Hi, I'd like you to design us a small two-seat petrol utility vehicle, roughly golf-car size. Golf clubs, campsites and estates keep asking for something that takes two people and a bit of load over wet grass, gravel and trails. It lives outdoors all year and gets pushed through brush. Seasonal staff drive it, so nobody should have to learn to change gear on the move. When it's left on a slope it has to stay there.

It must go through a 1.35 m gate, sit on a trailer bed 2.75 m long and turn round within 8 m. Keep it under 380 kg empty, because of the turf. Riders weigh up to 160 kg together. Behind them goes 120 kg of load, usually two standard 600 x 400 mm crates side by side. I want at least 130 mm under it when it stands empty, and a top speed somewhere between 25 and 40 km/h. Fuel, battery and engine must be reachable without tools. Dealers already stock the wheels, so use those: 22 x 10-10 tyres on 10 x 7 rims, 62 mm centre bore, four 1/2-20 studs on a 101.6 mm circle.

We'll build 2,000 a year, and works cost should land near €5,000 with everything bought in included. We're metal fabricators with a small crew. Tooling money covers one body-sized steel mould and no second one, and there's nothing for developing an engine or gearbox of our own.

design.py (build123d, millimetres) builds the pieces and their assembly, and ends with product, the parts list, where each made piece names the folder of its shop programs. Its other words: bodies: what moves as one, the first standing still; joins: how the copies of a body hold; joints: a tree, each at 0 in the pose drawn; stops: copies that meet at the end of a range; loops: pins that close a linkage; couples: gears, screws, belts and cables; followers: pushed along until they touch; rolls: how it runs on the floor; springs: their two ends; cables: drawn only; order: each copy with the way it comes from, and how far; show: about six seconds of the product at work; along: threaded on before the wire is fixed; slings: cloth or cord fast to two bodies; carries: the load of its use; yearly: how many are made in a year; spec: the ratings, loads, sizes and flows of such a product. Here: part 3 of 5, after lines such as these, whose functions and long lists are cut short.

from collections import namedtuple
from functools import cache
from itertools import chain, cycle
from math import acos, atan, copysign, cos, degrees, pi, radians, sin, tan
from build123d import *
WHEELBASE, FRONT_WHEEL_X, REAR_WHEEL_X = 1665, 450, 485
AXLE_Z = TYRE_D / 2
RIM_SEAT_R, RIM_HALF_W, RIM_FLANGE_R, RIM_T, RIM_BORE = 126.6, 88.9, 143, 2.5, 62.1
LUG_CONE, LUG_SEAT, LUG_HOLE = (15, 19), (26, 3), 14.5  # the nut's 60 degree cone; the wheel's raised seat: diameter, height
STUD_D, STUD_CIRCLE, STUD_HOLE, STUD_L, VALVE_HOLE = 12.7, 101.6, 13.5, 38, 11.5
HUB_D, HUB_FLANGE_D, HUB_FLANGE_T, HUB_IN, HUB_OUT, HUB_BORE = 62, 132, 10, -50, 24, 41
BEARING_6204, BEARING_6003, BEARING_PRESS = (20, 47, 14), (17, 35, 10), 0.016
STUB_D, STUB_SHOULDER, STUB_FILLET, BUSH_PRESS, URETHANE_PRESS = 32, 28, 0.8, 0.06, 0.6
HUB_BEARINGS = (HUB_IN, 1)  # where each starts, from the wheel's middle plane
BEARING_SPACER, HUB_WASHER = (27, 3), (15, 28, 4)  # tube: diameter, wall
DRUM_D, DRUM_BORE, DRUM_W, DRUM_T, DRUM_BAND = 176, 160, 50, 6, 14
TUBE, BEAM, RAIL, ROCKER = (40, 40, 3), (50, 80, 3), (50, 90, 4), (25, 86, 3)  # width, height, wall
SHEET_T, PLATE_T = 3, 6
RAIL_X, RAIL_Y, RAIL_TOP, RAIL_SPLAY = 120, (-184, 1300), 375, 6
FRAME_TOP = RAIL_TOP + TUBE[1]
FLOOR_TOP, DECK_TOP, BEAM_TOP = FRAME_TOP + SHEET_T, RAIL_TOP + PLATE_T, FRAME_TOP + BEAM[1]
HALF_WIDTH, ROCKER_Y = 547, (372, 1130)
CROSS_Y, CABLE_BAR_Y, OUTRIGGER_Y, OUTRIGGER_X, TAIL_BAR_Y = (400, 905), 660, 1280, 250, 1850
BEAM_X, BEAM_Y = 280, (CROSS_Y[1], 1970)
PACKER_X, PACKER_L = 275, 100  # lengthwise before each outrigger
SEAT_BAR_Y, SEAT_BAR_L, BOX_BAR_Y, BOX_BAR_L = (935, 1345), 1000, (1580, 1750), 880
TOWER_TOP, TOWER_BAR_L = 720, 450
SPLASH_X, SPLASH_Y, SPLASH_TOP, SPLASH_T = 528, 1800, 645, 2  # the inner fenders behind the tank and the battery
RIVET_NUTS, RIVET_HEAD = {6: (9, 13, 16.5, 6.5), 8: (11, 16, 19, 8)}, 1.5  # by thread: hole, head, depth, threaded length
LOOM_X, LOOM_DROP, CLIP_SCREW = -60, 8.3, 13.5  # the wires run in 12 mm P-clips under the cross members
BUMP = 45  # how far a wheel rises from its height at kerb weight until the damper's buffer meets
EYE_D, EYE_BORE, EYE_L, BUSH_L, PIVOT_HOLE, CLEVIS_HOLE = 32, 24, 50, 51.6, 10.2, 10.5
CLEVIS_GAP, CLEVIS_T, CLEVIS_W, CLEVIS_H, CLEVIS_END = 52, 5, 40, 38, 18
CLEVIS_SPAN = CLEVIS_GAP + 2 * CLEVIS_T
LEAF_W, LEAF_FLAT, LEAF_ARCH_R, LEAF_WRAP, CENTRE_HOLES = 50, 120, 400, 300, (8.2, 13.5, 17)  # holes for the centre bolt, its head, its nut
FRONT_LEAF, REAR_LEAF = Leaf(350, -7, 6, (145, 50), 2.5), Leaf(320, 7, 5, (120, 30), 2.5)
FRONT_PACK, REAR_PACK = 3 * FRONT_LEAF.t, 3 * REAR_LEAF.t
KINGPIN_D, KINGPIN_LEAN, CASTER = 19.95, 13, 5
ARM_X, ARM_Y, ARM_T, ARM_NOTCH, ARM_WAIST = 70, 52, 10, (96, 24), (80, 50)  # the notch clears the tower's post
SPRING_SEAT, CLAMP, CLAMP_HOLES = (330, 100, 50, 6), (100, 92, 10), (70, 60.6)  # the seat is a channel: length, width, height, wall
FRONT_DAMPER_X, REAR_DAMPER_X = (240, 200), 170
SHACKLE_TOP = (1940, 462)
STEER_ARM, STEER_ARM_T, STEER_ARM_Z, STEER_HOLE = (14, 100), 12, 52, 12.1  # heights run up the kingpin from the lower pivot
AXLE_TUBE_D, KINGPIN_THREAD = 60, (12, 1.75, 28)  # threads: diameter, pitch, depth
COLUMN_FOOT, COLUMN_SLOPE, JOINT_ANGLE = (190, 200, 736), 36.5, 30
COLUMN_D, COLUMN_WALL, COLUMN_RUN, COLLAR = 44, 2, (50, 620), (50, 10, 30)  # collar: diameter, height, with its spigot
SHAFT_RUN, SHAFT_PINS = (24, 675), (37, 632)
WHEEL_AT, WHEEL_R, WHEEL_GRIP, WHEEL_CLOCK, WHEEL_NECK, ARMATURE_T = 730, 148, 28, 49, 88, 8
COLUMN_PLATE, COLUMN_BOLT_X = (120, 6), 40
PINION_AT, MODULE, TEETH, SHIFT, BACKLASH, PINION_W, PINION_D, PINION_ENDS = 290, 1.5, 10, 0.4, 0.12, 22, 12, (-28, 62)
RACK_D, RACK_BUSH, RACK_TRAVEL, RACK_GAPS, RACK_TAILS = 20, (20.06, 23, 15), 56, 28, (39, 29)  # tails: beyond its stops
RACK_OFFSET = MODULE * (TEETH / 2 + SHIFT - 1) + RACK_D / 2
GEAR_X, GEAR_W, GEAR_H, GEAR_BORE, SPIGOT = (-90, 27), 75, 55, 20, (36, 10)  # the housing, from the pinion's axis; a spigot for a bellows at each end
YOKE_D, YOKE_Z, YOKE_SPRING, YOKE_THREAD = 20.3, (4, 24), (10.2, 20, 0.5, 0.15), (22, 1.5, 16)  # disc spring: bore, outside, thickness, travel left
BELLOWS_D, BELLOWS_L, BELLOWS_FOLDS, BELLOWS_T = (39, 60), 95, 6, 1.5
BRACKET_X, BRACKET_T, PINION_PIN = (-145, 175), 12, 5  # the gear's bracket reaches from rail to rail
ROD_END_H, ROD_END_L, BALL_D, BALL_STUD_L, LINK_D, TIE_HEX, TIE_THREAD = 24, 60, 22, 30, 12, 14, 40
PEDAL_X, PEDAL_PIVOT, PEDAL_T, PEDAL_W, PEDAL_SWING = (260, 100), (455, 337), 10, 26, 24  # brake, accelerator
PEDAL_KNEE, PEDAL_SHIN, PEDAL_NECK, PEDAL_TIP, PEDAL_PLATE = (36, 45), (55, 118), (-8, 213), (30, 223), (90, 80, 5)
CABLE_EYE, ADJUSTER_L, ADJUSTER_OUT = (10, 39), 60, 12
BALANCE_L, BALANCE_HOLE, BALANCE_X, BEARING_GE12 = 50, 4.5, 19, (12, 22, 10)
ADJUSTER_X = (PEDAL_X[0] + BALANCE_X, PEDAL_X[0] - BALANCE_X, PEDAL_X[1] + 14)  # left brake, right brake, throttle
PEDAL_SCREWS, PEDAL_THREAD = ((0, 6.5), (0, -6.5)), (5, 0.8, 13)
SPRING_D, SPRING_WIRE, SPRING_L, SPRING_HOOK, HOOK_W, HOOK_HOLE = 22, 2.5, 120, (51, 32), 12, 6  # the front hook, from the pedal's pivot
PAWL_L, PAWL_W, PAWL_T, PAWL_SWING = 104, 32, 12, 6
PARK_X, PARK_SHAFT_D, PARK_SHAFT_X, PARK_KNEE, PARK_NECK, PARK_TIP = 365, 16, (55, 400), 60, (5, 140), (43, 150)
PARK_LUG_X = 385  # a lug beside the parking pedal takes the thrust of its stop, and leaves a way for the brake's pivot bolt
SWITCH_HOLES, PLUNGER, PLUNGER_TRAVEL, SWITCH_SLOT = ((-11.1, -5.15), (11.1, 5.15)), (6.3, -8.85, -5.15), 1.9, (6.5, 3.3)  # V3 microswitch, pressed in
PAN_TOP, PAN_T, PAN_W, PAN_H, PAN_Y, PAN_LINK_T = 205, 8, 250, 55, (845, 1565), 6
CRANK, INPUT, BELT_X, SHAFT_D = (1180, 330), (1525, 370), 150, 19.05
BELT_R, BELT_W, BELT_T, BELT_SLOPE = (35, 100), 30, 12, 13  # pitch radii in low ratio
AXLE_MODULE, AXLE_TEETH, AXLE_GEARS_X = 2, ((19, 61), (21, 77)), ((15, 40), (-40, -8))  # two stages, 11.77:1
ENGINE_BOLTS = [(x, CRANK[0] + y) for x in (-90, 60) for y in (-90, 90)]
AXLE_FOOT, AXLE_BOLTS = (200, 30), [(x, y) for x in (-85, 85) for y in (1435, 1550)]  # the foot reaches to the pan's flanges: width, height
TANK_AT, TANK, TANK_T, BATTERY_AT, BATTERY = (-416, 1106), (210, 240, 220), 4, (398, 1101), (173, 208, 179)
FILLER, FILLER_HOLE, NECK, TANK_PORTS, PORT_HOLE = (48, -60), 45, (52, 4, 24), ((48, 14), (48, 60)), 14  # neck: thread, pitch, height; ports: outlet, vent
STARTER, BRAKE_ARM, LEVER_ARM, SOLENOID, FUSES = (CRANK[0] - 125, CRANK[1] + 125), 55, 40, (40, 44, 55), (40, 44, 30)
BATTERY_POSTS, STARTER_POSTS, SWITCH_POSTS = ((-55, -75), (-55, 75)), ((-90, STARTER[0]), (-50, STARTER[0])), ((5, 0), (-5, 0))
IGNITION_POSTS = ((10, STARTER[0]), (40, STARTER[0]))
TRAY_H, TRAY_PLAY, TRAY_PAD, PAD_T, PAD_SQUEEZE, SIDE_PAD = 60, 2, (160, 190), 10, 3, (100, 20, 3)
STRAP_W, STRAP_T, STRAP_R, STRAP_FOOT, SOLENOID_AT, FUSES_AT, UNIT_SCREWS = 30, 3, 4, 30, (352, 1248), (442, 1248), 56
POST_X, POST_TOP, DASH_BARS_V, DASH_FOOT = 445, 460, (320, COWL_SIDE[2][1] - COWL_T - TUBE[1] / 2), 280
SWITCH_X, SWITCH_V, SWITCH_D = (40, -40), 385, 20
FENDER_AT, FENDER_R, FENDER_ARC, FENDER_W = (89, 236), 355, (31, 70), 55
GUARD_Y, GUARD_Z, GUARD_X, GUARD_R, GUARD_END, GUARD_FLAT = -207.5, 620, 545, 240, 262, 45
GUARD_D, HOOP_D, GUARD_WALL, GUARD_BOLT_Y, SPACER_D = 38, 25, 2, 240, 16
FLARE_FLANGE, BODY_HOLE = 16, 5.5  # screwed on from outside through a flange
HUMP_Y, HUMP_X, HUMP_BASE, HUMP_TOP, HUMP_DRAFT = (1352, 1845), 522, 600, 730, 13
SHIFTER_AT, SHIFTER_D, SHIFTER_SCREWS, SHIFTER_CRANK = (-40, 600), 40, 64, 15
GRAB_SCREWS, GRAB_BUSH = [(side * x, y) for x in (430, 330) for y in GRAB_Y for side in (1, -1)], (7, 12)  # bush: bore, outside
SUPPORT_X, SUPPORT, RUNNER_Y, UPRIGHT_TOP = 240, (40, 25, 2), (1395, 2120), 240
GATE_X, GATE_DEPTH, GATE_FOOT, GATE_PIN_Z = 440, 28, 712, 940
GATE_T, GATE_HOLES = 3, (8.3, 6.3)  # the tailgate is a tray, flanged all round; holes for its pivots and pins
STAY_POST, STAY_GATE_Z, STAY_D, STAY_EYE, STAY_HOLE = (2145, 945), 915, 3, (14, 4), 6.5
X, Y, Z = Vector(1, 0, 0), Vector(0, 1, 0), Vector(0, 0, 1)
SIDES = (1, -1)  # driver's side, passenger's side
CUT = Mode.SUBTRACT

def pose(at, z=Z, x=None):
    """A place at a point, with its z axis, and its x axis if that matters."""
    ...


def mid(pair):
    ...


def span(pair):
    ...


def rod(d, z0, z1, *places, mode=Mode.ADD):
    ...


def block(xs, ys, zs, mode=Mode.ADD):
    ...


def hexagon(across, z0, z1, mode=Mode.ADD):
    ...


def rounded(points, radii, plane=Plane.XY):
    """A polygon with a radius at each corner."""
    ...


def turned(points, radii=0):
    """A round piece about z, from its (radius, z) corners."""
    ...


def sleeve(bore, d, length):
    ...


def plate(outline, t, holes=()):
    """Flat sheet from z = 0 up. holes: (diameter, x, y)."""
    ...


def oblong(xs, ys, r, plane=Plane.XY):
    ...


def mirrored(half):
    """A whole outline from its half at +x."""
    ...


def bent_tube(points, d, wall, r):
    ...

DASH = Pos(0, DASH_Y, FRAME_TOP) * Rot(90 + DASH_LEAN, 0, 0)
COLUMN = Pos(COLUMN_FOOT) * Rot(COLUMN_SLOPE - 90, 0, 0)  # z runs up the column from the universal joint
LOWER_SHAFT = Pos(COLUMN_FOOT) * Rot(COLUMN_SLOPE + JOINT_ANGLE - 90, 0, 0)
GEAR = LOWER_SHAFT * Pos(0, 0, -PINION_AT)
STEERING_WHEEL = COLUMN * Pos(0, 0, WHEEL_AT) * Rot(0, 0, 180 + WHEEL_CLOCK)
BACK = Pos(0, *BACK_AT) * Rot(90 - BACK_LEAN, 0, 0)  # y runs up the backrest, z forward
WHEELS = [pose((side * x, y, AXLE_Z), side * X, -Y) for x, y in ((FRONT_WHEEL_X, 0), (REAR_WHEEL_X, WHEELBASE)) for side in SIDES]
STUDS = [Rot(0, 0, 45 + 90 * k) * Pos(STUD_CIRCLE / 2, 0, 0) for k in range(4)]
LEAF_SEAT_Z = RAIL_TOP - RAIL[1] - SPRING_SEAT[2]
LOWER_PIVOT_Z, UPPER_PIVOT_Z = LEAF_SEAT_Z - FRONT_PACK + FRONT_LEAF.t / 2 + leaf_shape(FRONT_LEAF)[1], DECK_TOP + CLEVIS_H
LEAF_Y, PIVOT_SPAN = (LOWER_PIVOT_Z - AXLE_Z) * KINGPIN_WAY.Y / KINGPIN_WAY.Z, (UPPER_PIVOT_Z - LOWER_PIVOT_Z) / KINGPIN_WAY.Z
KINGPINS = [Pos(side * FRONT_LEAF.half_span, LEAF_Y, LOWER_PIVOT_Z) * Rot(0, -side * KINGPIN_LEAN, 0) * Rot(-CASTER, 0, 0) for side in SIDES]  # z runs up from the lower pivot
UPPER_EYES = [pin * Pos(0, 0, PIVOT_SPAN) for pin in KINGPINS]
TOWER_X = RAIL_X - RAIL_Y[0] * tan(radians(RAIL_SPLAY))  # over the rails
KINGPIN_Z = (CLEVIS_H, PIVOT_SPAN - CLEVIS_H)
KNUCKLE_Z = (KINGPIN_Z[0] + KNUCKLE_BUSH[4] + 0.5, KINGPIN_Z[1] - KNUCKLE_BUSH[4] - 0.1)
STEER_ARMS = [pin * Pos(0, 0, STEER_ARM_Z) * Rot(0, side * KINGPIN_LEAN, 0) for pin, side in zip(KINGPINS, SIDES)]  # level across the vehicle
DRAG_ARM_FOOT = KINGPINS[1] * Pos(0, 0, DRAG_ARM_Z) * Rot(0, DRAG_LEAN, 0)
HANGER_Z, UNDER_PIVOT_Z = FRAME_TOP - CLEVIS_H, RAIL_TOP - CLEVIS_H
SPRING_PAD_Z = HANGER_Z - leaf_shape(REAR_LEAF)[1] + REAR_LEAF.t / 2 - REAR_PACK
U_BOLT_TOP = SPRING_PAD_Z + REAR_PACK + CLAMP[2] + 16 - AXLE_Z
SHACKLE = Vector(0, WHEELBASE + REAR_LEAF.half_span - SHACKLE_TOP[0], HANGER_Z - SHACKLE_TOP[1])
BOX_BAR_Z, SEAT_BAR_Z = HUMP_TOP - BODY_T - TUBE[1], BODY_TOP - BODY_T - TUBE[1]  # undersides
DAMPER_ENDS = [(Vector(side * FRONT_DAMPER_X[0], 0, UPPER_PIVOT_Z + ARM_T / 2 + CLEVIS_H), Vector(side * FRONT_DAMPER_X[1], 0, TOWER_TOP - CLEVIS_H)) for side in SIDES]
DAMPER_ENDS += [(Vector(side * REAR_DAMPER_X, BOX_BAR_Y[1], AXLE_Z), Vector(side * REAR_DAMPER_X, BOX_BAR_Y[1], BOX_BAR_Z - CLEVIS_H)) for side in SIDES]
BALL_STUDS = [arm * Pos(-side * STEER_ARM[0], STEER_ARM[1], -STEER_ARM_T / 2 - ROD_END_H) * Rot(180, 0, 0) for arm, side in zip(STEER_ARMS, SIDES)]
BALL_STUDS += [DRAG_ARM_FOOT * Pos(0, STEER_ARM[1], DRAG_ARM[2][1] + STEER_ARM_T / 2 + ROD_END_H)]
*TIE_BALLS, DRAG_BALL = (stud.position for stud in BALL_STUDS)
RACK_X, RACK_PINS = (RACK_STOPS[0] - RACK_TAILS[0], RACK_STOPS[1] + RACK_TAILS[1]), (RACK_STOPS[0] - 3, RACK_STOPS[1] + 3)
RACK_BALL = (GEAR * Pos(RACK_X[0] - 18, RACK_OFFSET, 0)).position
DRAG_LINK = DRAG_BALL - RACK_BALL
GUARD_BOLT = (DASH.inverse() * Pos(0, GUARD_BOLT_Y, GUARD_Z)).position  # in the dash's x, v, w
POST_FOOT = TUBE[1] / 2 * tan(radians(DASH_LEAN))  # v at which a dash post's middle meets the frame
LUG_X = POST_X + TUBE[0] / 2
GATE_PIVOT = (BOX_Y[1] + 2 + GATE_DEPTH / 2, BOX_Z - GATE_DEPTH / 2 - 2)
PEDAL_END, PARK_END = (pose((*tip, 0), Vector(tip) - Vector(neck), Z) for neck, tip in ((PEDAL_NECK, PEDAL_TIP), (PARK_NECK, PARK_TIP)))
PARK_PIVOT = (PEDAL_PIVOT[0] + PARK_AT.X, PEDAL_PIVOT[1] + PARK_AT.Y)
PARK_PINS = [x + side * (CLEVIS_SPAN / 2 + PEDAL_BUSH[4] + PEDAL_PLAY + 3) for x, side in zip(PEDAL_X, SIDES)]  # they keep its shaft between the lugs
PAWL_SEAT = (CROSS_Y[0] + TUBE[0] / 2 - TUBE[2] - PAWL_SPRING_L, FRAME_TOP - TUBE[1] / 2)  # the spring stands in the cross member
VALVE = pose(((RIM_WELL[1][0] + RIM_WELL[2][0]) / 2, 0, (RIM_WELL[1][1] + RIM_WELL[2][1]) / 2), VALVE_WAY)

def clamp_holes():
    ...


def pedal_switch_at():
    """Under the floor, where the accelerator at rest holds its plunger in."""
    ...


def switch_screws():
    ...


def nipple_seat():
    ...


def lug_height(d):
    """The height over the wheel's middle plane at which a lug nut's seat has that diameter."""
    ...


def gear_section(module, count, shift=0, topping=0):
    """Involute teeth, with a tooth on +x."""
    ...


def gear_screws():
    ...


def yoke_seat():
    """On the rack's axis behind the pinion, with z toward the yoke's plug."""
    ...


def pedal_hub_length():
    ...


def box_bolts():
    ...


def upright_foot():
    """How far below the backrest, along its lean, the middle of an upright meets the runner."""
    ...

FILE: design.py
def make_nut(d, across, height, collar=0):
    with BuildPart() as nut:
        hexagon(across, 0, height)
        rod(across - 1, 0, height + collar)
        rod(d, 0, height + collar, mode=CUT)
    return nut.part

def make_screw(d, length):
    with BuildPart() as screw:
        add(turned([(0, -length), (0.1 * d, -length), (d / 2, 0.8 * d - length), (d / 2, 0), (0.95 * d, 0), (0.95 * d, 0.48 * d), (0.63 * d, 0.83 * d), (0, 0.83 * d)]))
    return screw.part


def make_flush_screw(d, length):
    return turned([(0, -length), (d / 2, -length), (d / 2, -0.62 * d), (1.12 * d, 0), (0, 0)])


def make_button_screw(d, length):
    return turned([(0, -length), (d / 2, -length), (d / 2, 0), (0.95 * d, 0), (0.86 * d, 0.22 * d), (0.38 * d, 0.55 * d), (0, 0.55 * d)])


def make_pin(d, length):
    return Pos(0, 0, -length / 2) * sleeve(0.6 * d, d, length)


def make_ring(bearing, outer):
    bore, d, w = bearing
    race = bore + 0.32 * (d - bore)
    corner = bore / 20
    return sleeve(race + 0.2, d, w) if outer else turned([(bore / 2, 0), (bore / 2, w), (race / 2, w), (race / 2, 0)], (corner, corner))


def make_ball_ring(outer):
    """A ring of the spherical plain bearing, about its middle."""
    bore, d, w = BEARING_GE12
    with BuildPart() as ring:
        if outer:
            rod(d + 2 * BEARING_PRESS, -3.5, 3.5)
            Sphere(9.02, mode=CUT)
        else:
            Sphere(9)
            add(Pos(0, 0, -w / 2) * sleeve(bore - BEARING_PRESS, d, w), mode=Mode.INTERSECT)
    return ring.part


def make_socket_screw(d, length):
    return turned([(0, -length), (d / 2, -length), (d / 2, 0), (0.8125 * d, 0), (0.8125 * d, d), (0, d)])


def make_grease_nipple():
    with BuildPart() as nipple:
        hexagon(7, 0, 3)
        add(turned([(0, -5.5), (3, -5.5), (3, 3), (2.3, 5), (3.25, 8), (2, 10.5), (0, 10.5)]))
    return nipple.part


def make_disc_spring():
    """As fitted, 0.5 lower than free."""
    bore, d, t, cone = YOKE_SPRING
    return turned([(bore / 2, 0), (d / 2, cone), (d / 2, cone + t), (bore / 2, t)])


def make_yoke_plug():
    with BuildPart() as plug:
        rod(YOKE_THREAD[0], 0, 12)
        hexagon(10, 5, 12, CUT)
    return plug.part

def make_bellows():
    """From the cuff on the housing's spigot to the cuff on the rack, which is 3 % under size; each has a clamp."""
    cuff, pitch = SPIGOT[1], (BELLOWS_L - 2 * SPIGOT[1] - 2 * BELLOWS_T) / 2 / BELLOWS_FOLDS
    folds = [(BELLOWS_D[k % 2] / 2, cuff + BELLOWS_T + k * pitch) for k in range(2 * BELLOWS_FOLDS)]
    large, small = SPIGOT[0] / 2, 0.97 * RACK_D / 2
    inside = [(large, 0), (large, cuff), *((r - BELLOWS_T, z) for r, z in folds), (small, BELLOWS_L - cuff), (small, BELLOWS_L)]
    outside = [(large + 3, 0), (large + 3, cuff), *folds, (small + 3, BELLOWS_L - cuff + BELLOWS_T), (small + 3, BELLOWS_L)]
    return turned(outside + inside[::-1])


def make_rivet_nut(d):
    """Drawn without the bulge that setting raises behind the wall."""
    hole, head, depth, threaded = RIVET_NUTS[d]
    neck = d / 2 + 0.55
    return turned([(d / 2, -depth), (hole / 2, -depth), (hole / 2, 0), (head / 2, 0), (head / 2, RIVET_HEAD), (neck, RIVET_HEAD), (neck, threaded - depth), (d / 2, threaded - depth)])

def make_adjuster():
    """A hollow M8 screw; the cable's sheath seats in its head."""
    with BuildPart() as adjuster:
        hexagon(10, 0, 14)
        rod(8, -ADJUSTER_L, 0)
        rod(4.4, -ADJUSTER_L, 14, mode=CUT)
    return adjuster.part


def make_loom_clip():
    with BuildPart() as clip:
        rod(2 * LOOM_DROP, -6, 6, pose((0, 0, LOOM_DROP), Y))
        block((0, CLIP_SCREW + 6), (-6, 6), (0, 1.6))
        rod(12, -6, 6, pose((0, 0, LOOM_DROP), Y), mode=CUT)
        rod(5.3, 0, 1.6, (CLIP_SCREW, 0), mode=CUT)
    return clip.part


def make_round_plug(d):
    """The ribs of a plug stand 0.5 over the bore; they are drawn as squeezed."""
    bore = d / 2 - GUARD_WALL
    return turned([(bore - 2, -13), (bore, -13), (bore, 0), (d / 2, 0), (d / 2, 3), (d / 2 - 1, 4), (0, 4), (0, 0), (bore - 2, 0)])


def make_flat_plug(section):
    w, h, wall = section
    with BuildPart() as plug:
        extrude(oblong((-w / 2, w / 2), (-h / 2, h / 2), wall), 5)
        for inset, mode in ((wall, Mode.ADD), (wall + 2, CUT)):
            block((inset - w / 2, w / 2 - inset), (inset - h / 2, h / 2 - inset), (-13, 0), mode)
    return plug.part


def make_flanged_bush(bore, seat, length, flange, t):
    d = seat + BUSH_PRESS
    return turned([(bore / 2, t - length), (d / 2, t - length), (d / 2, 0), (flange / 2, 0), (flange / 2, t), (bore / 2, t)])


def make_wheel_stud():
    return turned([(0, -STUD_L), (STUD_D / 2, -STUD_L), (STUD_D / 2, 0), (9, 0), (9, 4), (0, 4)])


def make_lug_nut():
    cone = span([lug_height(d) for d in LUG_CONE])
    with BuildPart() as nut:
        add(turned([(0, 0), (LUG_CONE[0] / 2, 0), (LUG_CONE[1] / 2, cone), (0, cone)]))
        hexagon(LUG_CONE[1], cone, 16)
        rod(STUD_D, 0, 16, mode=CUT)
    return nut.part


def make_dust_cap():
    r = BEARING_6204[1] / 2 + 0.4
    return turned([(r - 3, -7), (r, -7), (r, 0), (r + 2, 0), (r + 2, 2), (r - 4, 20), (0, 20), (0, 17), (r - 7, 17), (r - 3, 2)])


def make_valve():
    t = RIM_T / 2
    return turned([(0, -t - 4), (8, -t - 4), (8, -t), (VALVE_HOLE / 2, -t), (VALVE_HOLE / 2, t), (7, t), (4, 14), (4, 24), (0, 24)])


def make_u_bolt():
    half, top = CLAMP_HOLES[0] / 2, U_BOLT_TOP
    with BuildPart() as bolt:
        with BuildLine(Plane.YZ) as path:
            Polyline((half, top), (half, 0))
            ThreePointArc((half, 0), (0, -half), (-half, 0))
            Polyline((-half, 0), (-half, top))
        with BuildSketch(Plane.XY.offset(top)), Locations((0, half)):
            Circle(5)
        sweep(path=path.line)
    return bolt.part


def make_damper(length, stroke, upper):
    """Its lower eye lies on the origin, with the pivots along y. The upper part is the rod, whose buffer stands a stroke off the body."""
    z = length * upper
    with BuildPart() as damper:
        rod(30, -EYE_L / 2 + 8, EYE_L / 2 - 8, pose((0, 0, z), Y))
        rod(16, -BUSH_L / 2, BUSH_L / 2, pose((0, 0, z), Y))
        if upper:
            rod(12, 0.35 * length, length)
            rod(32, 0.68 * length + stroke, length - 20)
        else:
            rod(20, 0, 30)
            rod(38, 30, 0.68 * length)
            rod(12.1, 0.35 * length - stroke - 8, length, mode=CUT)
        rod(PIVOT_HOLE, -BUSH_L, BUSH_L, pose((0, 0, z), Y), mode=CUT)
    return damper.part


def make_rod_end():
    """The socket of a tie rod end, round the origin; its shank, tapped M12, runs along x."""
    with BuildPart() as end:
        rod(BALL_D + 10, -4, 16)
        rod(19, BALL_D / 2 + 2, ROD_END_L, pose((0, 0, 0), X))
        rod(LINK_D, ROD_END_L - 26, ROD_END_L, pose((0, 0, 0), X), mode=CUT)
        rod(BALL_D + 12, -20, -4, mode=CUT)
        Sphere(BALL_D / 2 + 0.03, mode=CUT)
    return end.part


def make_ball_stud():
    with BuildPart() as stud:
        Sphere(BALL_D / 2)
        rod(14, -ROD_END_H, 0)
        rod(20, -ROD_END_H, 4 - ROD_END_H)
        rod(LINK_D, -ROD_END_H - BALL_STUD_L, 0)
    return stud.part


def make_rack_joint():
    """The inner joint's socket, with its M12 stud toward -z."""
    with BuildPart() as socket:
        rod(28, -18, 4)
        rod(12, -36, -18)
        Sphere(10.03, mode=CUT)
    return socket.part


def make_drag_link():
    with BuildPart() as link:
        Sphere(10)
        rod(10, 0, 22)
        rod(LINK_D, 22, DRAG_LINK.length - ROD_END_L + 20)
    return link.part


def make_yoke(lower):
    """Half of the universal joint, along z from its middle; the lower half has the sliding tube and the coupling."""
    end, bore, pin, d = (PINION_AT - PINION_ENDS[1] + 25, PINION_D, PINION_AT - PINION_ENDS[1] + 12, PINION_PIN) if lower else (COLUMN_RUN[0], BEARING_6003[0], SHAFT_PINS[0], 6)
    with BuildPart() as yoke:
        extrude(oblong((-9, 9), (-9, 26), 8.5, Plane.YZ), 18, both=True)
        block((-12, 12), (-10, 10), (-10, 19), CUT)
        rod(30, 19, 46)
        rod(22, 46, end)
        if lower:
            rod(28, 46, 130)
            rod(44, end - 55, end - 35)
        rod(bore + 0.06, end - 27, end, mode=CUT)
        rod(9.06, -20, 20, pose((0, 0, 0), X), mode=CUT)
        rod(d, -20, 20, pose((0, 0, pin), Y if lower else X), mode=CUT)
    return yoke.part


def make_cross():
    with BuildPart() as cross:
        rod(9, -18, 18, pose((0, 0, 0), X), pose((0, 0, 0), Y))
        rod(13, -11.9, 11.9, pose((0, 0, 0), X), pose((0, 0, 0), Y))
    return cross.part


def across(y, z, x=0):
    """A place on a shaft that runs across the vehicle."""
    return pose((x, y, z), X, Y)


BRAKE_X, BRAKE_CAM, SELECTOR, THROTTLE = REAR_WHEEL_X - RIM_T - DRUM_W - 2, (WHEELBASE + 62, AXLE_Z), (1600, 405), (CRANK[0] - 60, 530)
AXLE = (WHEELBASE, AXLE_Z)


def lay_shaft_at():
    line = Vector(AXLE) - Vector(INPUT)
    near, far = (AXLE_MODULE * sum(pair) / 2 for pair in AXLE_TEETH)
    at = Vector(INPUT) + line.normalized().rotate(Axis.Z, degrees(acos((near ** 2 + line.length ** 2 - far ** 2) / (2 * near * line.length)))) * near
    return at.X, at.Y


def axle_gear(stage, driven):
    """One of the transaxle's gears in mesh with its mate; z is the vehicle's x."""
    shafts, count, xs = (INPUT, lay_shaft_at(), AXLE), AXLE_TEETH[stage][driven], AXLE_GEARS_X[stage]
    line = Vector(shafts[stage + 1]) - Vector(shafts[stage])
    turn = degrees(atan(line.Y / line.X)) + driven * (180 + 180 / count)
    return Pos(0, 0, xs[0]) * Rot(0, 0, turn) * plate(gear_section(AXLE_MODULE, count), span(xs))


def make_lay_shaft():
    with BuildPart() as shaft:
        rod(20, -54.9, 54.9)
        add([axle_gear(0, True), axle_gear(1, False)])
    return shaft.part


def make_differential():
    """As in straight running, with its bevel gears left out."""
    with BuildPart() as carrier:
        rod(60, -41.9, 41.9)
        add(axle_gear(1, True))
        rod(25, -42, 42, mode=CUT)
    return carrier.part


def make_transaxle():
    """The case with its tubes, spring pads, damper ears and brake plates, in the vehicle's coordinates."""
    axle, foot, rooms = across(*AXLE), AXLE_BOLTS[0][1] - 15, ((AXLE, 95), (INPUT, 62), (lay_shaft_at(), 78))
    with BuildPart() as case:
        with BuildSketch(Plane.YZ):
            for at, r in rooms:
                with Locations(at):
                    Circle(r)
            add(rounded([(foot, PAN_TOP), (PAN_Y[1], PAN_TOP), (WHEELBASE + 40, AXLE_Z + 70), (INPUT[0] - 45, INPUT[1]), (foot, PAN_TOP + 40)], 0))
        extrude(amount=70, both=True)
        block((-AXLE_FOOT[0] / 2, AXLE_FOOT[0] / 2), (foot, PAN_Y[1]), (PAN_TOP, PAN_TOP + AXLE_FOOT[1]))
        rod(AXLE_TUBE_D, -BRAKE_X, BRAKE_X, axle)
        rod(48, 0, BELT_X - 45, across(*INPUT))
        for side in SIDES:
            block((side * BEAM_X - LEAF_W / 2, side * BEAM_X + LEAF_W / 2), (WHEELBASE - 28, WHEELBASE + 28), (AXLE_Z, SPRING_PAD_Z))
            rod(CENTRE_HOLES[1], SPRING_PAD_Z - 10, SPRING_PAD_Z, (side * BEAM_X, WHEELBASE), mode=CUT)
            for ear in SIDES:
                x = side * REAR_DAMPER_X + ear * CLEVIS_GAP / 2
                block((x, x + ear * CLEVIS_T), (WHEELBASE, BOX_BAR_Y[1] + 18), (AXLE_Z - 20, AXLE_Z + 20))
            rod(DRUM_D, side * (BRAKE_X - 4), side * BRAKE_X, axle)  # backing plate
            rod(DRUM_BORE - 0.8, side * BRAKE_X, side * (BRAKE_X + 33), axle)  # shoes
            rod(25.1, 0, side * (BRAKE_X + 33), axle, mode=CUT)
            rod(12.1, side * (BRAKE_X - 4), side * (BRAKE_X + 20), across(*BRAKE_CAM), mode=CUT)
        for at, r in rooms:
            rod(2 * r - 24, -42, 42, across(*at), mode=CUT)
        rod(20.1, -55, 55, across(*lay_shaft_at()), mode=CUT)
        rod(SHAFT_D + 0.1, -55, BELT_X, across(*INPUT), mode=CUT)
        rod(12.1, -70, -45, across(*SELECTOR), mode=CUT)
        rod(PIVOT_HOLE, -CLEVIS_SPAN, CLEVIS_SPAN, *[across(BOX_BAR_Y[1], AXLE_Z, side * REAR_DAMPER_X) for side in SIDES], mode=CUT)
        rod(10, PAN_TOP, PAN_TOP + 25, *AXLE_BOLTS, mode=CUT)
    return case.part


def make_axle_shaft():
    face = -RIM_T - DRUM_T
    with BuildPart() as shaft:
        rod(25, 10 - REAR_WHEEL_X, face)
        rod(HUB_FLANGE_D, face - HUB_FLANGE_T, face)
        rod(HUB_D, face, 6)
        rod(STUD_D, face, STUD_L - HUB_FLANGE_T - RIM_T, *STUDS)
    return shaft.part


def make_keyed_shaft(geared):
    """A 3/4 inch shaft with its 3/16 key and an M8 thread in its end; z = 0 is the belt's plane."""
    with BuildPart() as shaft:
        rod(SHAFT_D, -54.9 - BELT_X, 50)
        if geared:
            add(Pos(0, 0, -BELT_X) * axle_gear(0, False))
        rod(28, -44.5, -40)
        block((0, SHAFT_D / 2 + 2), (-2.38, 2.38), (-30, 40))
        rod(8, 25, 50, mode=CUT)
    return shaft.part


def make_clutch(driven):
    r, groove, slope = (85, 110)[driven], BELT_R[driven], tan(radians(BELT_SLOPE))
    face = lambda radius: BELT_W / 2 + (radius - groove - BELT_T / 2) * slope
    root = groove - BELT_T / 2 - 2
    cover = [(r - 25, face(r) + 6), (45, 30), (45, 52)] if driven else [(r - 5, face(r) + 5), (r - 5, 42), (r - 15, 52)]
    with BuildPart() as clutch:
        add(turned([(SHAFT_D / 2 + 0.02, -40), (24, -40), (r, -face(r) - 4), (r, -face(r)), (root, -face(root)), (root, face(root)), (r, face(r)), (r, face(r) + 4), *cover, (SHAFT_D / 2 + 0.02, 52)]))
        block((0, SHAFT_D / 2 + 2.2), (-2.4, 2.4), (-40, 52), CUT)
    return clutch.part


def make_belt():
    """Drawn from the side, round the origin and the input shaft."""
    far = Vector(INPUT) - Vector(CRANK)
    out = far.normalized().rotate(Axis.Z, degrees(acos(-span(BELT_R) / far.length)))
    back = far.normalized().rotate(Axis.Z, -degrees(acos(-span(BELT_R) / far.length)))
    inner = BELT_W / 2 - BELT_T * tan(radians(BELT_SLOPE))
    with BuildPart() as belt:
        with BuildLine() as path:
            Line(out * BELT_R[0], far + out * BELT_R[1])
            ThreePointArc(far + out * BELT_R[1], far + far.normalized() * BELT_R[1], far + back * BELT_R[1])
            Line(far + back * BELT_R[1], back * BELT_R[0])
            ThreePointArc(back * BELT_R[0], far.normalized() * -BELT_R[0], out * BELT_R[0])
        section = rounded(mirrored([(inner, -BELT_T / 2), (BELT_W / 2, BELT_T / 2)]), 0, Plane(out * BELT_R[0], x_dir=Z, z_dir=Z.cross(out)))
        sweep(section.face(), path=path.wire())
    return belt.part


def make_engine():
    """In the vehicle's coordinates, with starter-generator, carburettor, air cleaner and muffler."""
    y, z = CRANK
    with BuildPart() as engine:
        block((-110, 80), (y - 110, y + 110), (PAN_TOP, z + 95))  # crankcase
        fillet(engine.edges().filter_by(Axis.X).group_by(Axis.Z)[-1], 45)
        rod(230, -190, -110, across(y, z + 10))  # fan cover
        rod(60, 80, BELT_X - 45, across(y, z))
        with Locations(Pos(-15, y, z) * Rot(-35, 0, 0)):
            rod(95, 0, 230)
            with Locations(*[(0, 0, 125 + 14 * k) for k in range(6)]):
                Box(130, 125, 5)  # fins
            with Locations((0, 0, 235)):
                Box(115, 105, 60)  # head
        rod(115, -120, 70, across(*STARTER))  # starter-generator
        block((-5, 55), (STARTER[0] - 18, STARTER[0] + 18), (STARTER[1], STARTER[1] + 64))  # ignition
        rod(8, STARTER[1], STARTER[1] + 72, *STARTER_POSTS, *IGNITION_POSTS)
        block((-150, -60), (THROTTLE[0] - 20, y + 130), (THROTTLE[1] - 22, THROTTLE[1] + 22))  # carburettor
        block((-230, -150), (y - 30, y + 110), (z + 170, z + 280))  # air cleaner
        rod(8, -165, -150, across(THROTTLE[0], THROTTLE[1]))  # fuel inlet
        rod(32, 0, 110, pose((20, y + 150, z + 200), Y))
        rod(110, -190, 60, across(y + 280, z + 200))  # muffler
        add(bent_tube([(-110, y + 300, z + 200), (-110, y + 610, z + 200), (-110, y + 610, z + 15)], 30, 1.5, 60))  # tail pipe
        rod(SHAFT_D + 0.1, -55, BELT_X, across(y, z), mode=CUT)
        rod(12.1, -85, -60, across(*THROTTLE), mode=CUT)
        rod(10, PAN_TOP, PAN_TOP + 25, *ENGINE_BOLTS, mode=CUT)
    return engine.part


def make_unit_lever(length):
    """A lever of a bought unit: its shaft runs into -z, its arm along x."""
    with BuildPart() as lever:
        rod(12, -23, 0.2)
        add(Pos(0, 0, 0.2) * plate(oblong((-12, length + 8), (-10, 10), 8), 5))
    return lever.part


def make_battery():
    with BuildPart() as battery:
        block(*[(-size / 2, size / 2) for size in BATTERY[:2]], (0, BATTERY[2]))
        fillet(battery.edges(), 5)
        rod(17, BATTERY[2], BATTERY[2] + 18, *BATTERY_POSTS)
    return battery.part


def make_box_unit(size, posts):
    """An electric unit on a foot with two screw holes; posts: its terminals on top."""
    with BuildPart() as unit:
        block((-UNIT_SCREWS / 2 - 8, UNIT_SCREWS / 2 + 8), (-10, 10), (0, 3))
        block((-size[0] / 2, size[0] / 2), (-size[1] / 2, size[1] / 2), (0, size[2]))
        rod(6, size[2], size[2] + 12, *posts)
        rod(5.5, 0, 3, (UNIT_SCREWS / 2, 0), (-UNIT_SCREWS / 2, 0), mode=CUT)
    return unit.part


def make_pedal_switch():
    """A V3 microswitch, with its plunger toward -y."""
    with BuildPart() as switch:
        block((-13.9, 13.9), (-7.95, 7.95), (2 * PLUNGER[2], 0))
        for x in (-9, 6):  # terminals
            block((x - 0.25, x + 0.25), (7.95, 16), (PLUNGER[2] - 2.4, PLUNGER[2] + 2.4))
        rod(3.3, 0, 7, pose(PLUNGER, Y), mode=CUT)
        rod(3.1, -11, 0, *SWITCH_HOLES, mode=CUT)
    return switch.part


def make_switch_plunger():
    with BuildPart() as plunger:
        rod(3.2, 0, 6, pose(PLUNGER, Y))
    return plunger.part


def make_dash_switch():
    with BuildPart() as switch:
        rod(28, 0, 5)
        rod(SWITCH_D, -38, 0)
        rod(4, -46, -38, *SWITCH_POSTS)
        rod(12.1, -20, 5, mode=CUT)
    return switch.part


def make_switch_grip(key):
    with BuildPart() as grip:
        rod(12, -19.9, 5.2)
        if key:
            extrude(oblong((-11, 11), (5, 32), 6, Plane.YZ), 1.5, both=True)
        else:
            rod(24, 5.2, 18)
    return grip.part


def make_shifter():
    with BuildPart() as shifter:
        extrude(oblong((-SHIFTER_SCREWS / 2 - 10, SHIFTER_SCREWS / 2 + 10), (-27, 27), 10), SHEET_T)
        rod(SHIFTER_D, -30, 0)
        rod(BODY_HOLE, 0, SHEET_T, *[(side * SHIFTER_SCREWS / 2, 0) for side in SIDES], mode=CUT)
        rod(12.1, -30, SHEET_T, mode=CUT)
    return shifter.part


def make_shift_lever():
    with BuildPart() as lever:
        rod(12, -30.1, 3.1)
        rod(SHIFTER_D - 2, -35, -30.1)
        rod(6, -41, -35, (0, SHIFTER_CRANK))  # takes the cable
        rod(26, 3.1, 24)
        add(Pos(0, 0, 12) * plate(oblong((-9, 9), (-75, 0), 8), 12))
    return lever.part


def make_filler_neck():
    (d, _, h), pilot = NECK, FILLER_HOLE / 2 - 0.1
    return turned([(20, -TANK_T), (pilot, -TANK_T), (pilot, 0), (31, 0), (31, 4), (d / 2, 4), (d / 2, h), (20, h)])


def make_fuel_cap():
    """z = 0 is the neck's mouth, on which its gasket seats."""
    r = NECK[0] / 2
    return turned([(r, -16), (r + 4, -16), (r + 4, 5), (0, 5), (0, 0), (r, 0)])


def make_tank_grommet():
    r = PORT_HOLE / 2 + 0.4
    return turned([(3.6, -TANK_T - 4), (r - 1, -TANK_T - 4), (r + 1, -TANK_T), (r, -TANK_T), (r, 0), (r + 3, 0), (r + 3, 3), (3.6, 3)])


def make_tank_valve(reach):
    """Stands on its grommet, with its hose tail along x; its tube goes so far down."""
    with BuildPart() as valve:
        rod(8, -reach, 0)
        rod(20, 0, 22)
        rod(8, 0, 25, pose((0, 0, 12), X))
    return valve.part


def stay_length():
    """Taut when the tailgate lies level."""
    return (Vector(GATE_PIVOT[0] + STAY_GATE_Z - GATE_PIVOT[1], GATE_PIVOT[1]) - Vector(STAY_POST)).length


def make_gate_stay():
    """A wire rope with two eyes, as it hangs inside the shut tailgate; drawn from the side."""
    ends, (d, t) = (STAY_POST, (GATE_PIVOT[0], STAY_GATE_Z)), STAY_EYE
    r = (ends[1][0] - ends[0][0]) / 2
    low = (ends[0][1] + ends[1][1] + pi * r - stay_length()) / 2
    with BuildPart() as stay:
        with BuildLine() as path:
            Line(ends[0], (ends[0][0], low))
            ThreePointArc((ends[0][0], low), (ends[0][0] + r, low - r), (ends[1][0], low))
            Line((ends[1][0], low), ends[1])
        with BuildSketch(Plane(ends[0], z_dir=Y)):
            Circle(STAY_D / 2)
        sweep(path=path.line)
        rod(d, -t / 2, t / 2, *ends)
        rod(STAY_HOLE, -t, t, *ends, mode=CUT)
    return stay.part


def make_gate_pin():
    with BuildPart() as pin:
        rod(6, -27, 0)
        rod(10, 0, 7)
        with Locations(pose((0, 0, 15), X)):
            Torus(11, 1)
    return pin.part


# ---- Where the copies stand. Screws and nuts have their z axis pointing away from the work.

FLIP = Rot(180, 0, 0)
HUNG = Rot(0, 0, 90) * FLIP  # a clevis with its base up and its pivot across the vehicle

CORNERS = [Rot(0, 0, 90 - 90 * side) for side in SIDES]  # turns the driver's front corner into each side's
GUARD = Pos(0, GUARD_Y, GUARD_Z)
PAD_TOP, STOWED = FLOOR_TOP + PAD_T - PAD_SQUEEZE, ((TANK_AT, TANK), (BATTERY_AT, BATTERY))


def lift(places, z):
    return [place * Pos(0, 0, z) for place in places]


def nuts(bolts, grip):
    return [place * FLIP for place in lift(bolts, -grip)]


def on(points, z):
    return [Pos(x, y, z) for x, y in points]


def terminals(place, points, z):
    return [place * Pos(x, y, z) for x, y in points]


def crosswise(y, z, length):
    return across(y, z, -length / 2)


def toward(start, end):
    """A place at start with x toward end, and z as nearly upright as may be."""
    way = (end - start).normalized()
    return pose(start, Z - way * way.Z, way)

ARM_PIVOTS = [corner * pose((ARM_X, y, UPPER_PIVOT_Z), Y) for corner in CORNERS for y in (ARM_Y, -ARM_Y)]
UPPER_PIVOTS, LOWER_PIVOTS = ([pose(place.position, -Y) for place in places] for places in (UPPER_EYES, KINGPINS))
LEAF_PIVOTS = [pose((side * BEAM_X, y, z), side * X) for y, z in ((WHEELBASE - REAR_LEAF.half_span, HANGER_Z), (WHEELBASE + REAR_LEAF.half_span, HANGER_Z), SHACKLE_TOP) for side in SIDES]
PEDAL_PIVOTS = [pose((x, *PEDAL_PIVOT), side * X) for x, side in zip(PEDAL_X, SIDES)]
PAN_HANGER, PAN_PIVOT = (pose((0, CROSS_Y[1], z), X) for z in (UNDER_PIVOT_Z, PAN_TOP + CLEVIS_H))
DAMPER_PIVOTS = [pose(end, way * axis) for ends, axis in zip(DAMPER_ENDS, (Y, Y, X, -X)) for end, way in zip(ends, SIDES)]
DAMPERS = [pose(foot, top - foot, axis.cross(top - foot)) for (foot, top), axis in zip(DAMPER_ENDS, (Y, Y, X, X))]
DAMPER_L = [(top - foot).length for foot, top in DAMPER_ENDS[::2]]
DAMPER_BUMP = [BUMP * ratio for ratio in (0.73, 1.1)]  # the dampers' share of a wheel's rise
LEAVES = ("leaf spring", "second leaf", "third leaf")
FRONT_SPRING = [Pos(0, LEAF_Y, LEAF_SEAT_Z - FRONT_PACK + FRONT_LEAF.t / 2)]
REAR_SPRINGS = [Pos(side * BEAM_X, WHEELBASE, SPRING_PAD_Z + REAR_PACK - REAR_LEAF.t / 2) * Rot(0, 0, 90) for side in SIDES]
PEDALS = [across(*PEDAL_PIVOT, x) for x in PEDAL_X]
PEDAL_SPRINGS = [pose((pedal * Pos(SPRING_HOOK)).position, Y, X) for pedal in PEDALS]
PARK_LEVER, PAWLS = across(*PARK_PIVOT, PARK_X), [across(*PARK_PIVOT, x) for x in PEDAL_X]
PEDAL_FACES = [pedal * PEDAL_END for pedal in PEDALS] + [PARK_LEVER * PARK_END]
BALANCE = PEDALS[0] * Pos(CABLE_EYE)
CABLE_BOLTS = [PEDALS[1] * Pos(*CABLE_EYE, PEDAL_T / 2)]
ADJUSTER_SEATS = [pose((x, CABLE_BAR_Y + TUBE[0] / 2, FRAME_TOP - TUBE[1] / 2), Y) for x in ADJUSTER_X]
COLUMN_SEATS = [DASH * Pos(COLUMN_FOOT[0] + side * COLUMN_BOLT_X, v, 0) * FLIP for v in DASH_BARS_V for side in SIDES]
BOX_SEATS, RAIL_SEATS = on(box_bolts(), BOX_BAR_Z + TUBE[1]), on(GRAB_SCREWS, SEAT_BAR_Z + TUBE[1])
LOOM_CLIPS = [pose((LOOM_X, y, RAIL_TOP), -Z, -X) for y in CROSS_Y]
RUNNERS = [pose((side * SUPPORT_X, RUNNER_Y[0], HUMP_TOP + SUPPORT[1] / 2), Y, X) for side in SIDES]
UPRIGHTS = [BACK * pose((side * SUPPORT_X, -upright_foot(), -SUPPORT[1] / 2), Y, X) for side in SIDES]
ROD_ENDS = [toward(*TIE_BALLS) * FLIP, toward(*TIE_BALLS[::-1]) * FLIP, toward(DRAG_BALL, RACK_BALL)]
JAM_NUTS = [end * pose((ROD_END_L, 0, 0), X) for end in ROD_ENDS]
SHEAVES = [across(*CRANK, BELT_X), across(*INPUT, BELT_X)]
SWITCHES = [DASH * Pos(x, SWITCH_V, -SHEET_T) * Rot(0, 180, 0) for x in SWITCH_X]
RACK = GEAR * Pos(0, RACK_OFFSET, 0)
RACK_SPAN = [RACK * pose((x, 0, 0), side * X) for x, side in zip(GEAR_X, (-1, 1))]
YOKE = GEAR * yoke_seat()
TANK_TOP = Pos(*TANK_AT, PAD_TOP + TANK[2])
OUTER_LUGS = [pose((x + side * CLEVIS_SPAN / 2, *PARK_PIVOT), side * X) for x, side in zip(PEDAL_X, SIDES)] + [pose((PARK_LUG_X + CLEVIS_T, *PARK_PIVOT), X)]
STAY_X = GATE_X - GATE_T - STAY_EYE[1] / 2

AT = {
    "Rail": [pose((side * RAIL_X, RAIL_Y[0], RAIL_TOP - RAIL[1] / 2), Y.rotate(Axis.Z, -side * RAIL_SPLAY), (-side * X).rotate(Axis.Z, -side * RAIL_SPLAY)) for side in SIDES],
    "Cross member": [pose((HALF_WIDTH, y, FRAME_TOP - TUBE[1] / 2), -X, Y) for y in CROSS_Y],
    "Cable bar": [pose((HALF_WIDTH, CABLE_BAR_Y, FRAME_TOP - TUBE[1] / 2), -X, Z)],
    "Spring lug": [spring * Pos(0, 0, SPRING_L) * pose((-PLATE_T / 2, 0, 0), X, Z) for spring in PEDAL_SPRINGS],
    "Outrigger": [pose((side * OUTRIGGER_X, OUTRIGGER_Y, FRAME_TOP - TUBE[1] / 2), side * X, Y) for side in SIDES],
    "Rail packer": [pose((side * PACKER_X, OUTRIGGER_Y - TUBE[0] / 2, FRAME_TOP - TUBE[1] / 2), -Y, X) for side in SIDES],
    "Rocker": [pose((side * (HALF_WIDTH + ROCKER[2]), y, FLOOR_TOP + SHEET_T - ROCKER[1]), side * Y, -side * X) for side, y in zip(SIDES, ROCKER_Y)],
    "Rear rail": [pose((side * BEAM_X, BEAM_Y[0], FRAME_TOP + BEAM[1] / 2), Y, Z) for side in SIDES],
    "Frame eye": lift(LEAF_PIVOTS[4:], -EYE_L / 2),
    "Tail bar": [crosswise(TAIL_BAR_Y, BEAM_TOP - TUBE[1] / 2 - 10, 2 * BEAM_X - BEAM[0])],
    "Seat post": [Pos(side * BEAM_X, y, BEAM_TOP) for y in SEAT_BAR_Y for side in SIDES],
    "Front seat bar": [crosswise(SEAT_BAR_Y[0], SEAT_BAR_Z + TUBE[1] / 2, SEAT_BAR_L)],
    "Rear seat bar": [crosswise(SEAT_BAR_Y[1], SEAT_BAR_Z + TUBE[1] / 2, SEAT_BAR_L)],
    "Box post": [Pos(side * BEAM_X, y, BEAM_TOP) for y in BOX_BAR_Y for side in SIDES],
    "Box bar": [crosswise(y, BOX_BAR_Z + TUBE[1] / 2, BOX_BAR_L) for y in BOX_BAR_Y],
    "Spring seat": [Pos(0, LEAF_Y, LEAF_SEAT_Z)],
    "Nose plate": [pose((0, RAIL_Y[0], 0), -Y, X)],
    "Front deck": [Pos(0, 0, RAIL_TOP)],
    "Tower post": [Pos(side * TOWER_X, 0, DECK_TOP) for side in SIDES],
    "Tower bar": [crosswise(0, TOWER_TOP + TUBE[1] / 2, TOWER_BAR_L)],
    "Gear bracket": [GEAR],
    "Dash post": [DASH * pose((side * POST_X, POST_FOOT, TUBE[1] / 2), Y, X) for side in SIDES],
    "Lower dash bar": [DASH * pose((POST_X - TUBE[0] / 2, DASH_BARS_V[0], TUBE[1] / 2), -X, Y)],
    "Upper dash bar": [DASH * pose((POST_X - TUBE[0] / 2, DASH_BARS_V[1], TUBE[1] / 2), -X, Y)],
    "Guard lug": [DASH * pose((side * LUG_X, GUARD_BOLT.Y, 0), side * X, Z) for side in SIDES],
    "Fender strip": [across(*FENDER_AT, x) for x in (LUG_X, -LUG_X - FENDER_W)],
    "Frame clevis": [Pos(p.position) for p in ARM_PIVOTS] + [Pos(top) * turn for (_, top), turn in zip(DAMPER_ENDS, (FLIP, FLIP, HUNG, HUNG))] + [Pos(p.position) * HUNG for p in LEAF_PIVOTS[:2] + [PAN_HANGER]],
    "Pedal lug": [pedal * Pos(0, 0, z) for pedal in PEDALS for z in (CLEVIS_GAP / 2, -CLEVIS_SPAN / 2)] + [across(*PEDAL_PIVOT, PARK_LUG_X)],
    "Floor": [Pos(0, 0, FRAME_TOP)],
    "Battery tray": [Pos(0, 0, FRAME_TOP)],
    "Tank tray": [Pos(0, 0, FRAME_TOP)],
    "Inner fender": [Pos(0, 0, mid((FRAME_TOP, SPLASH_TOP))) * Rot(0, 90 - 90 * side, 0) for side in SIDES],
    "Floor mat": [Pos(0, 0, FLOOR_TOP)],
    "Large rivet nut": ADJUSTER_SEATS + COLUMN_SEATS + BOX_SEATS,
    "Small rivet nut": RAIL_SEATS,
    "Loom clip": LOOM_CLIPS,
    "Clip screw": [clip * Pos(CLIP_SCREW, 0, 1.6) for clip in LOOM_CLIPS],

    **{f"{end} {leaf}": places for end, places in (("Front", FRONT_SPRING), ("Rear", REAR_SPRINGS)) for leaf in LEAVES},
    "Centre bolt": [Pos(0, LEAF_Y, LEAF_SEAT_Z)] + nuts([Pos(side * BEAM_X, WHEELBASE, SPRING_PAD_Z) for side in SIDES], 0),
    "Clamp plate": [Pos(0, LEAF_Y, LEAF_SEAT_Z - FRONT_PACK - CLAMP[2])] + [Pos(side * BEAM_X, WHEELBASE, SPRING_PAD_Z + REAR_PACK) * Rot(0, 0, 90) for side in SIDES],
    "Clamp bolt": nuts([Pos(x, LEAF_Y + y, LEAF_SEAT_Z) for x, y in clamp_holes()], FRONT_PACK + CLAMP[2]),
    "U-bolt": [Pos(side * BEAM_X + a * CLAMP_HOLES[1] / 2, WHEELBASE, AXLE_Z) for side in SIDES for a in SIDES],
    "Shackle": [pose((side * BEAM_X + a * CLEVIS_GAP / 2, *SHACKLE_TOP), a * X, SHACKLE) for side in SIDES for a in SIDES],
    "Arm plate": [Pos(side * ARM_X, 0, UPPER_PIVOT_Z) * Rot(0, 90 - 90 * side, 0) * Pos(0, 0, -ARM_T / 2) for side in SIDES],
    "Arm spacer": [pose((side * ARM_X, CLEVIS_SPAN / 2 - ARM_Y, UPPER_PIVOT_Z), Y) for side in SIDES],
    "Eye": lift(ARM_PIVOTS + UPPER_PIVOTS + [PAN_HANGER, PAN_PIVOT], -EYE_L / 2),
    "Pivot bush": lift(ARM_PIVOTS + UPPER_PIVOTS + [PAN_HANGER, PAN_PIVOT] + LOWER_PIVOTS + LEAF_PIVOTS, -BUSH_L / 2),
    "Pivot bolt": lift(UPPER_PIVOTS + LOWER_PIVOTS + PEDAL_PIVOTS + [PAN_HANGER] + LEAF_PIVOTS + DAMPER_PIVOTS + [PAN_PIVOT], CLEVIS_SPAN / 2),
    "Arm bolt": [pose((side * ARM_X, ARM_Y + CLEVIS_SPAN / 2, UPPER_PIVOT_Z), Y) for side in SIDES],
    "Steel clevis": [Pos(foot) for foot, _ in DAMPER_ENDS[:2]] + [Pos(PAN_PIVOT.position) * Rot(0, 0, 90)],
    "Kingpin clevis": [eye * Rot(CASTER, 0, 0) for eye in UPPER_EYES] + [pin * Rot(CASTER, 0, 0) * FLIP for pin in KINGPINS],
    "Kingpin": lift(KINGPINS, KINGPIN_Z[0]),
    "Kingpin screw with thread lock": lift(KINGPINS, KINGPIN_Z[1] + CLEVIS_T) + nuts(KINGPINS, CLEVIS_T - KINGPIN_Z[0]),
    "Knuckle": lift(KINGPINS, KNUCKLE_Z[0]),
    "Knuckle bush": lift(KINGPINS, KNUCKLE_Z[1]) + nuts(KINGPINS, -KNUCKLE_Z[0]),
    "Grease nipple": [knuckle * nipple_seat() for knuckle in lift(KINGPINS, KNUCKLE_Z[0])],
    "Stub axle": [pose((side * FRONT_WHEEL_X, 0, AXLE_Z), side * X, side * Y) for side in SIDES],
    "Steering arm": lift([STEER_ARMS[0] * Rot(0, 180, 0), STEER_ARMS[1]], -STEER_ARM_T / 2),
    "Drag arm": [DRAG_ARM_FOOT],
    "Front damper": DAMPERS[:2],
    "Front damper rod": DAMPERS[:2],
    "Rear damper": DAMPERS[2:],
    "Rear damper rod": DAMPERS[2:],

    "Hub": WHEELS[:2],
    "Hub bearing inner": [wheel * Pos(0, 0, z) for z in HUB_BEARINGS for wheel in WHEELS[:2]],
    "Hub bearing outer": [wheel * Pos(0, 0, z) for z in HUB_BEARINGS for wheel in WHEELS[:2]],
    "Bearing spacer": lift(WHEELS[:2], HUB_IN + BEARING_6204[2]),
    "Hub washer": lift(WHEELS[:2], HUB_BEARINGS[1] + BEARING_6204[2]),
    "Hub nut": lift(WHEELS[:2], HUB_BEARINGS[1] + BEARING_6204[2] + HUB_WASHER[2]),
    "Dust cap": lift(WHEELS[:2], HUB_OUT),
    "Wheel stud": nuts([wheel * stud for wheel in WHEELS[:2] for stud in STUDS], RIM_T + HUB_FLANGE_T),
    "Brake drum": lift(WHEELS[2:], -RIM_T),
    "Wheel rim": WHEELS,
    "Tyre": WHEELS,
    "Tyre valve": [wheel * VALVE for wheel in WHEELS],
    "Lug nut": lift([wheel * stud for wheel in WHEELS for stud in STUDS], lug_height(LUG_CONE[0])),

    "Column plate": lift([DASH], -RIVET_HEAD - COLUMN_PLATE[1]),
    "Column tube": lift([COLUMN], COLUMN_RUN[0] + COLLAR[1]),
    "Column collar": [COLUMN * Pos(0, 0, COLUMN_RUN[0]), COLUMN * Pos(0, 0, COLUMN_RUN[1]) * FLIP],
    "Column bearing inner": [COLUMN * Pos(0, 0, s) for s in (COLUMN_RUN[0], COLUMN_RUN[1] - BEARING_6003[2])],
    "Column bearing outer": [COLUMN * Pos(0, 0, s) for s in (COLUMN_RUN[0], COLUMN_RUN[1] - BEARING_6003[2])],
    "Column bolt with thread lock": lift(COLUMN_SEATS, RIVET_HEAD + COLUMN_PLATE[1]),
    "Steering shaft": [COLUMN],
    "Column spring": lift([COLUMN], COLUMN_RUN[1]),
    "Wheel hub": lift([COLUMN], WHEEL_AT),
    "Armature": [STEERING_WHEEL],
    "Steering wheel": [STEERING_WHEEL],
    "Wheel pin": [COLUMN * pose((0, 0, SHAFT_PINS[1]), X)],
    "Cross pin": [COLUMN * pose((0, 0, SHAFT_PINS[0]), X), *(RACK * Pos(x, 0, 0) for x in RACK_PINS), *(pose((x, *PARK_PIVOT), -Y) for x in (*PEDAL_X, PARK_X, *PARK_PINS))],
    "Pinion pin": [GEAR * pose((0, 0, PINION_ENDS[1] - 12), X)],
    "Upper yoke": [COLUMN],
    "Joint cross": [LOWER_SHAFT],
    "Lower yoke": [LOWER_SHAFT * FLIP * Rot(0, 0, 90)],
    "Gear housing": [GEAR],

    "Gear screw with thread lock": lift([GEAR * screw for screw in gear_screws()], BRACKET_T),
    "Pinion": [GEAR],
    "Pinion bush": lift([GEAR, GEAR * FLIP], PINION_W / 2 + 0.1),
    "Rack": [RACK],
    "Rack bush": lift(RACK_SPAN[:1], -RACK_BUSH[2]),
    "Rack yoke": [YOKE],

    "Yoke spring": lift([YOKE], YOKE_Z[1]),
    "Yoke plug with thread lock": lift([YOKE], YOKE_Z[1] + sum(YOKE_SPRING[2:])),
    "Rack bellows": lift(RACK_SPAN, -SPIGOT[1]),
    "Rack joint": [RACK * pose((RACK_X[0] - 18, 0, 0), -X)],
    "Drag link": [pose(RACK_BALL, DRAG_LINK)],
    "Tie rod": [pose(TIE_BALLS[1] + X * (ROD_END_L - 20), X)],
    "Left-hand rod end": ROD_ENDS[:1],
    "Left-hand end stud": BALL_STUDS[:1],
    "Left-hand jam nut": JAM_NUTS[:1],
    "Rod end": ROD_ENDS[1:],
    "Ball stud": BALL_STUDS[1:],
    "Jam nut": JAM_NUTS[1:],

    "Pedal lever": lift(PEDALS[:1], -PEDAL_T / 2),
    "Accelerator lever": lift(PEDALS[1:], -PEDAL_T / 2),
    "Pedal hub": lift(PEDALS, -pedal_hub_length() / 2),
    "Pedal bush": lift([pedal * turn for pedal in PEDALS for turn in (Pos(), FLIP)], pedal_hub_length() / 2) + OUTER_LUGS,
    "Pedal sleeve": lift(PEDALS, -CLEVIS_GAP / 2),
    **{name: [BALANCE] for name in ("Balance bar", "Balance bearing inner", "Balance bearing outer")},
    "Pedal plate": PEDAL_FACES,
    "Pedal screw with thread lock": [face * Pos(x, y, PEDAL_PLATE[2]) for face in PEDAL_FACES for x, y in PEDAL_SCREWS],
    "Pedal pad": lift(PEDAL_FACES, PEDAL_PLATE[2]),
    "Pedal spring": PEDAL_SPRINGS,
    "Cable bolt": CABLE_BOLTS,
    "Cable nut": nuts(CABLE_BOLTS, PEDAL_T),
    "Cable adjuster": lift(ADJUSTER_SEATS, ADJUSTER_OUT),
    "Adjuster nut": lift(ADJUSTER_SEATS, RIVET_HEAD),
    "Parking pawl": lift(PAWLS, -PAWL_T / 2),
    "Park lever": lift([PARK_LEVER], -PAWL_T / 2),
    "Park shaft": [across(*PARK_PIVOT)],
    "Pawl spring": [pose((PEDAL_X[1], *PAWL_SEAT), Y)],
    "Pedal switch": [pedal_switch_at()],
    "Switch plunger": [pedal_switch_at()],
    "Switch screw": on(switch_screws(), FLOOR_TOP),
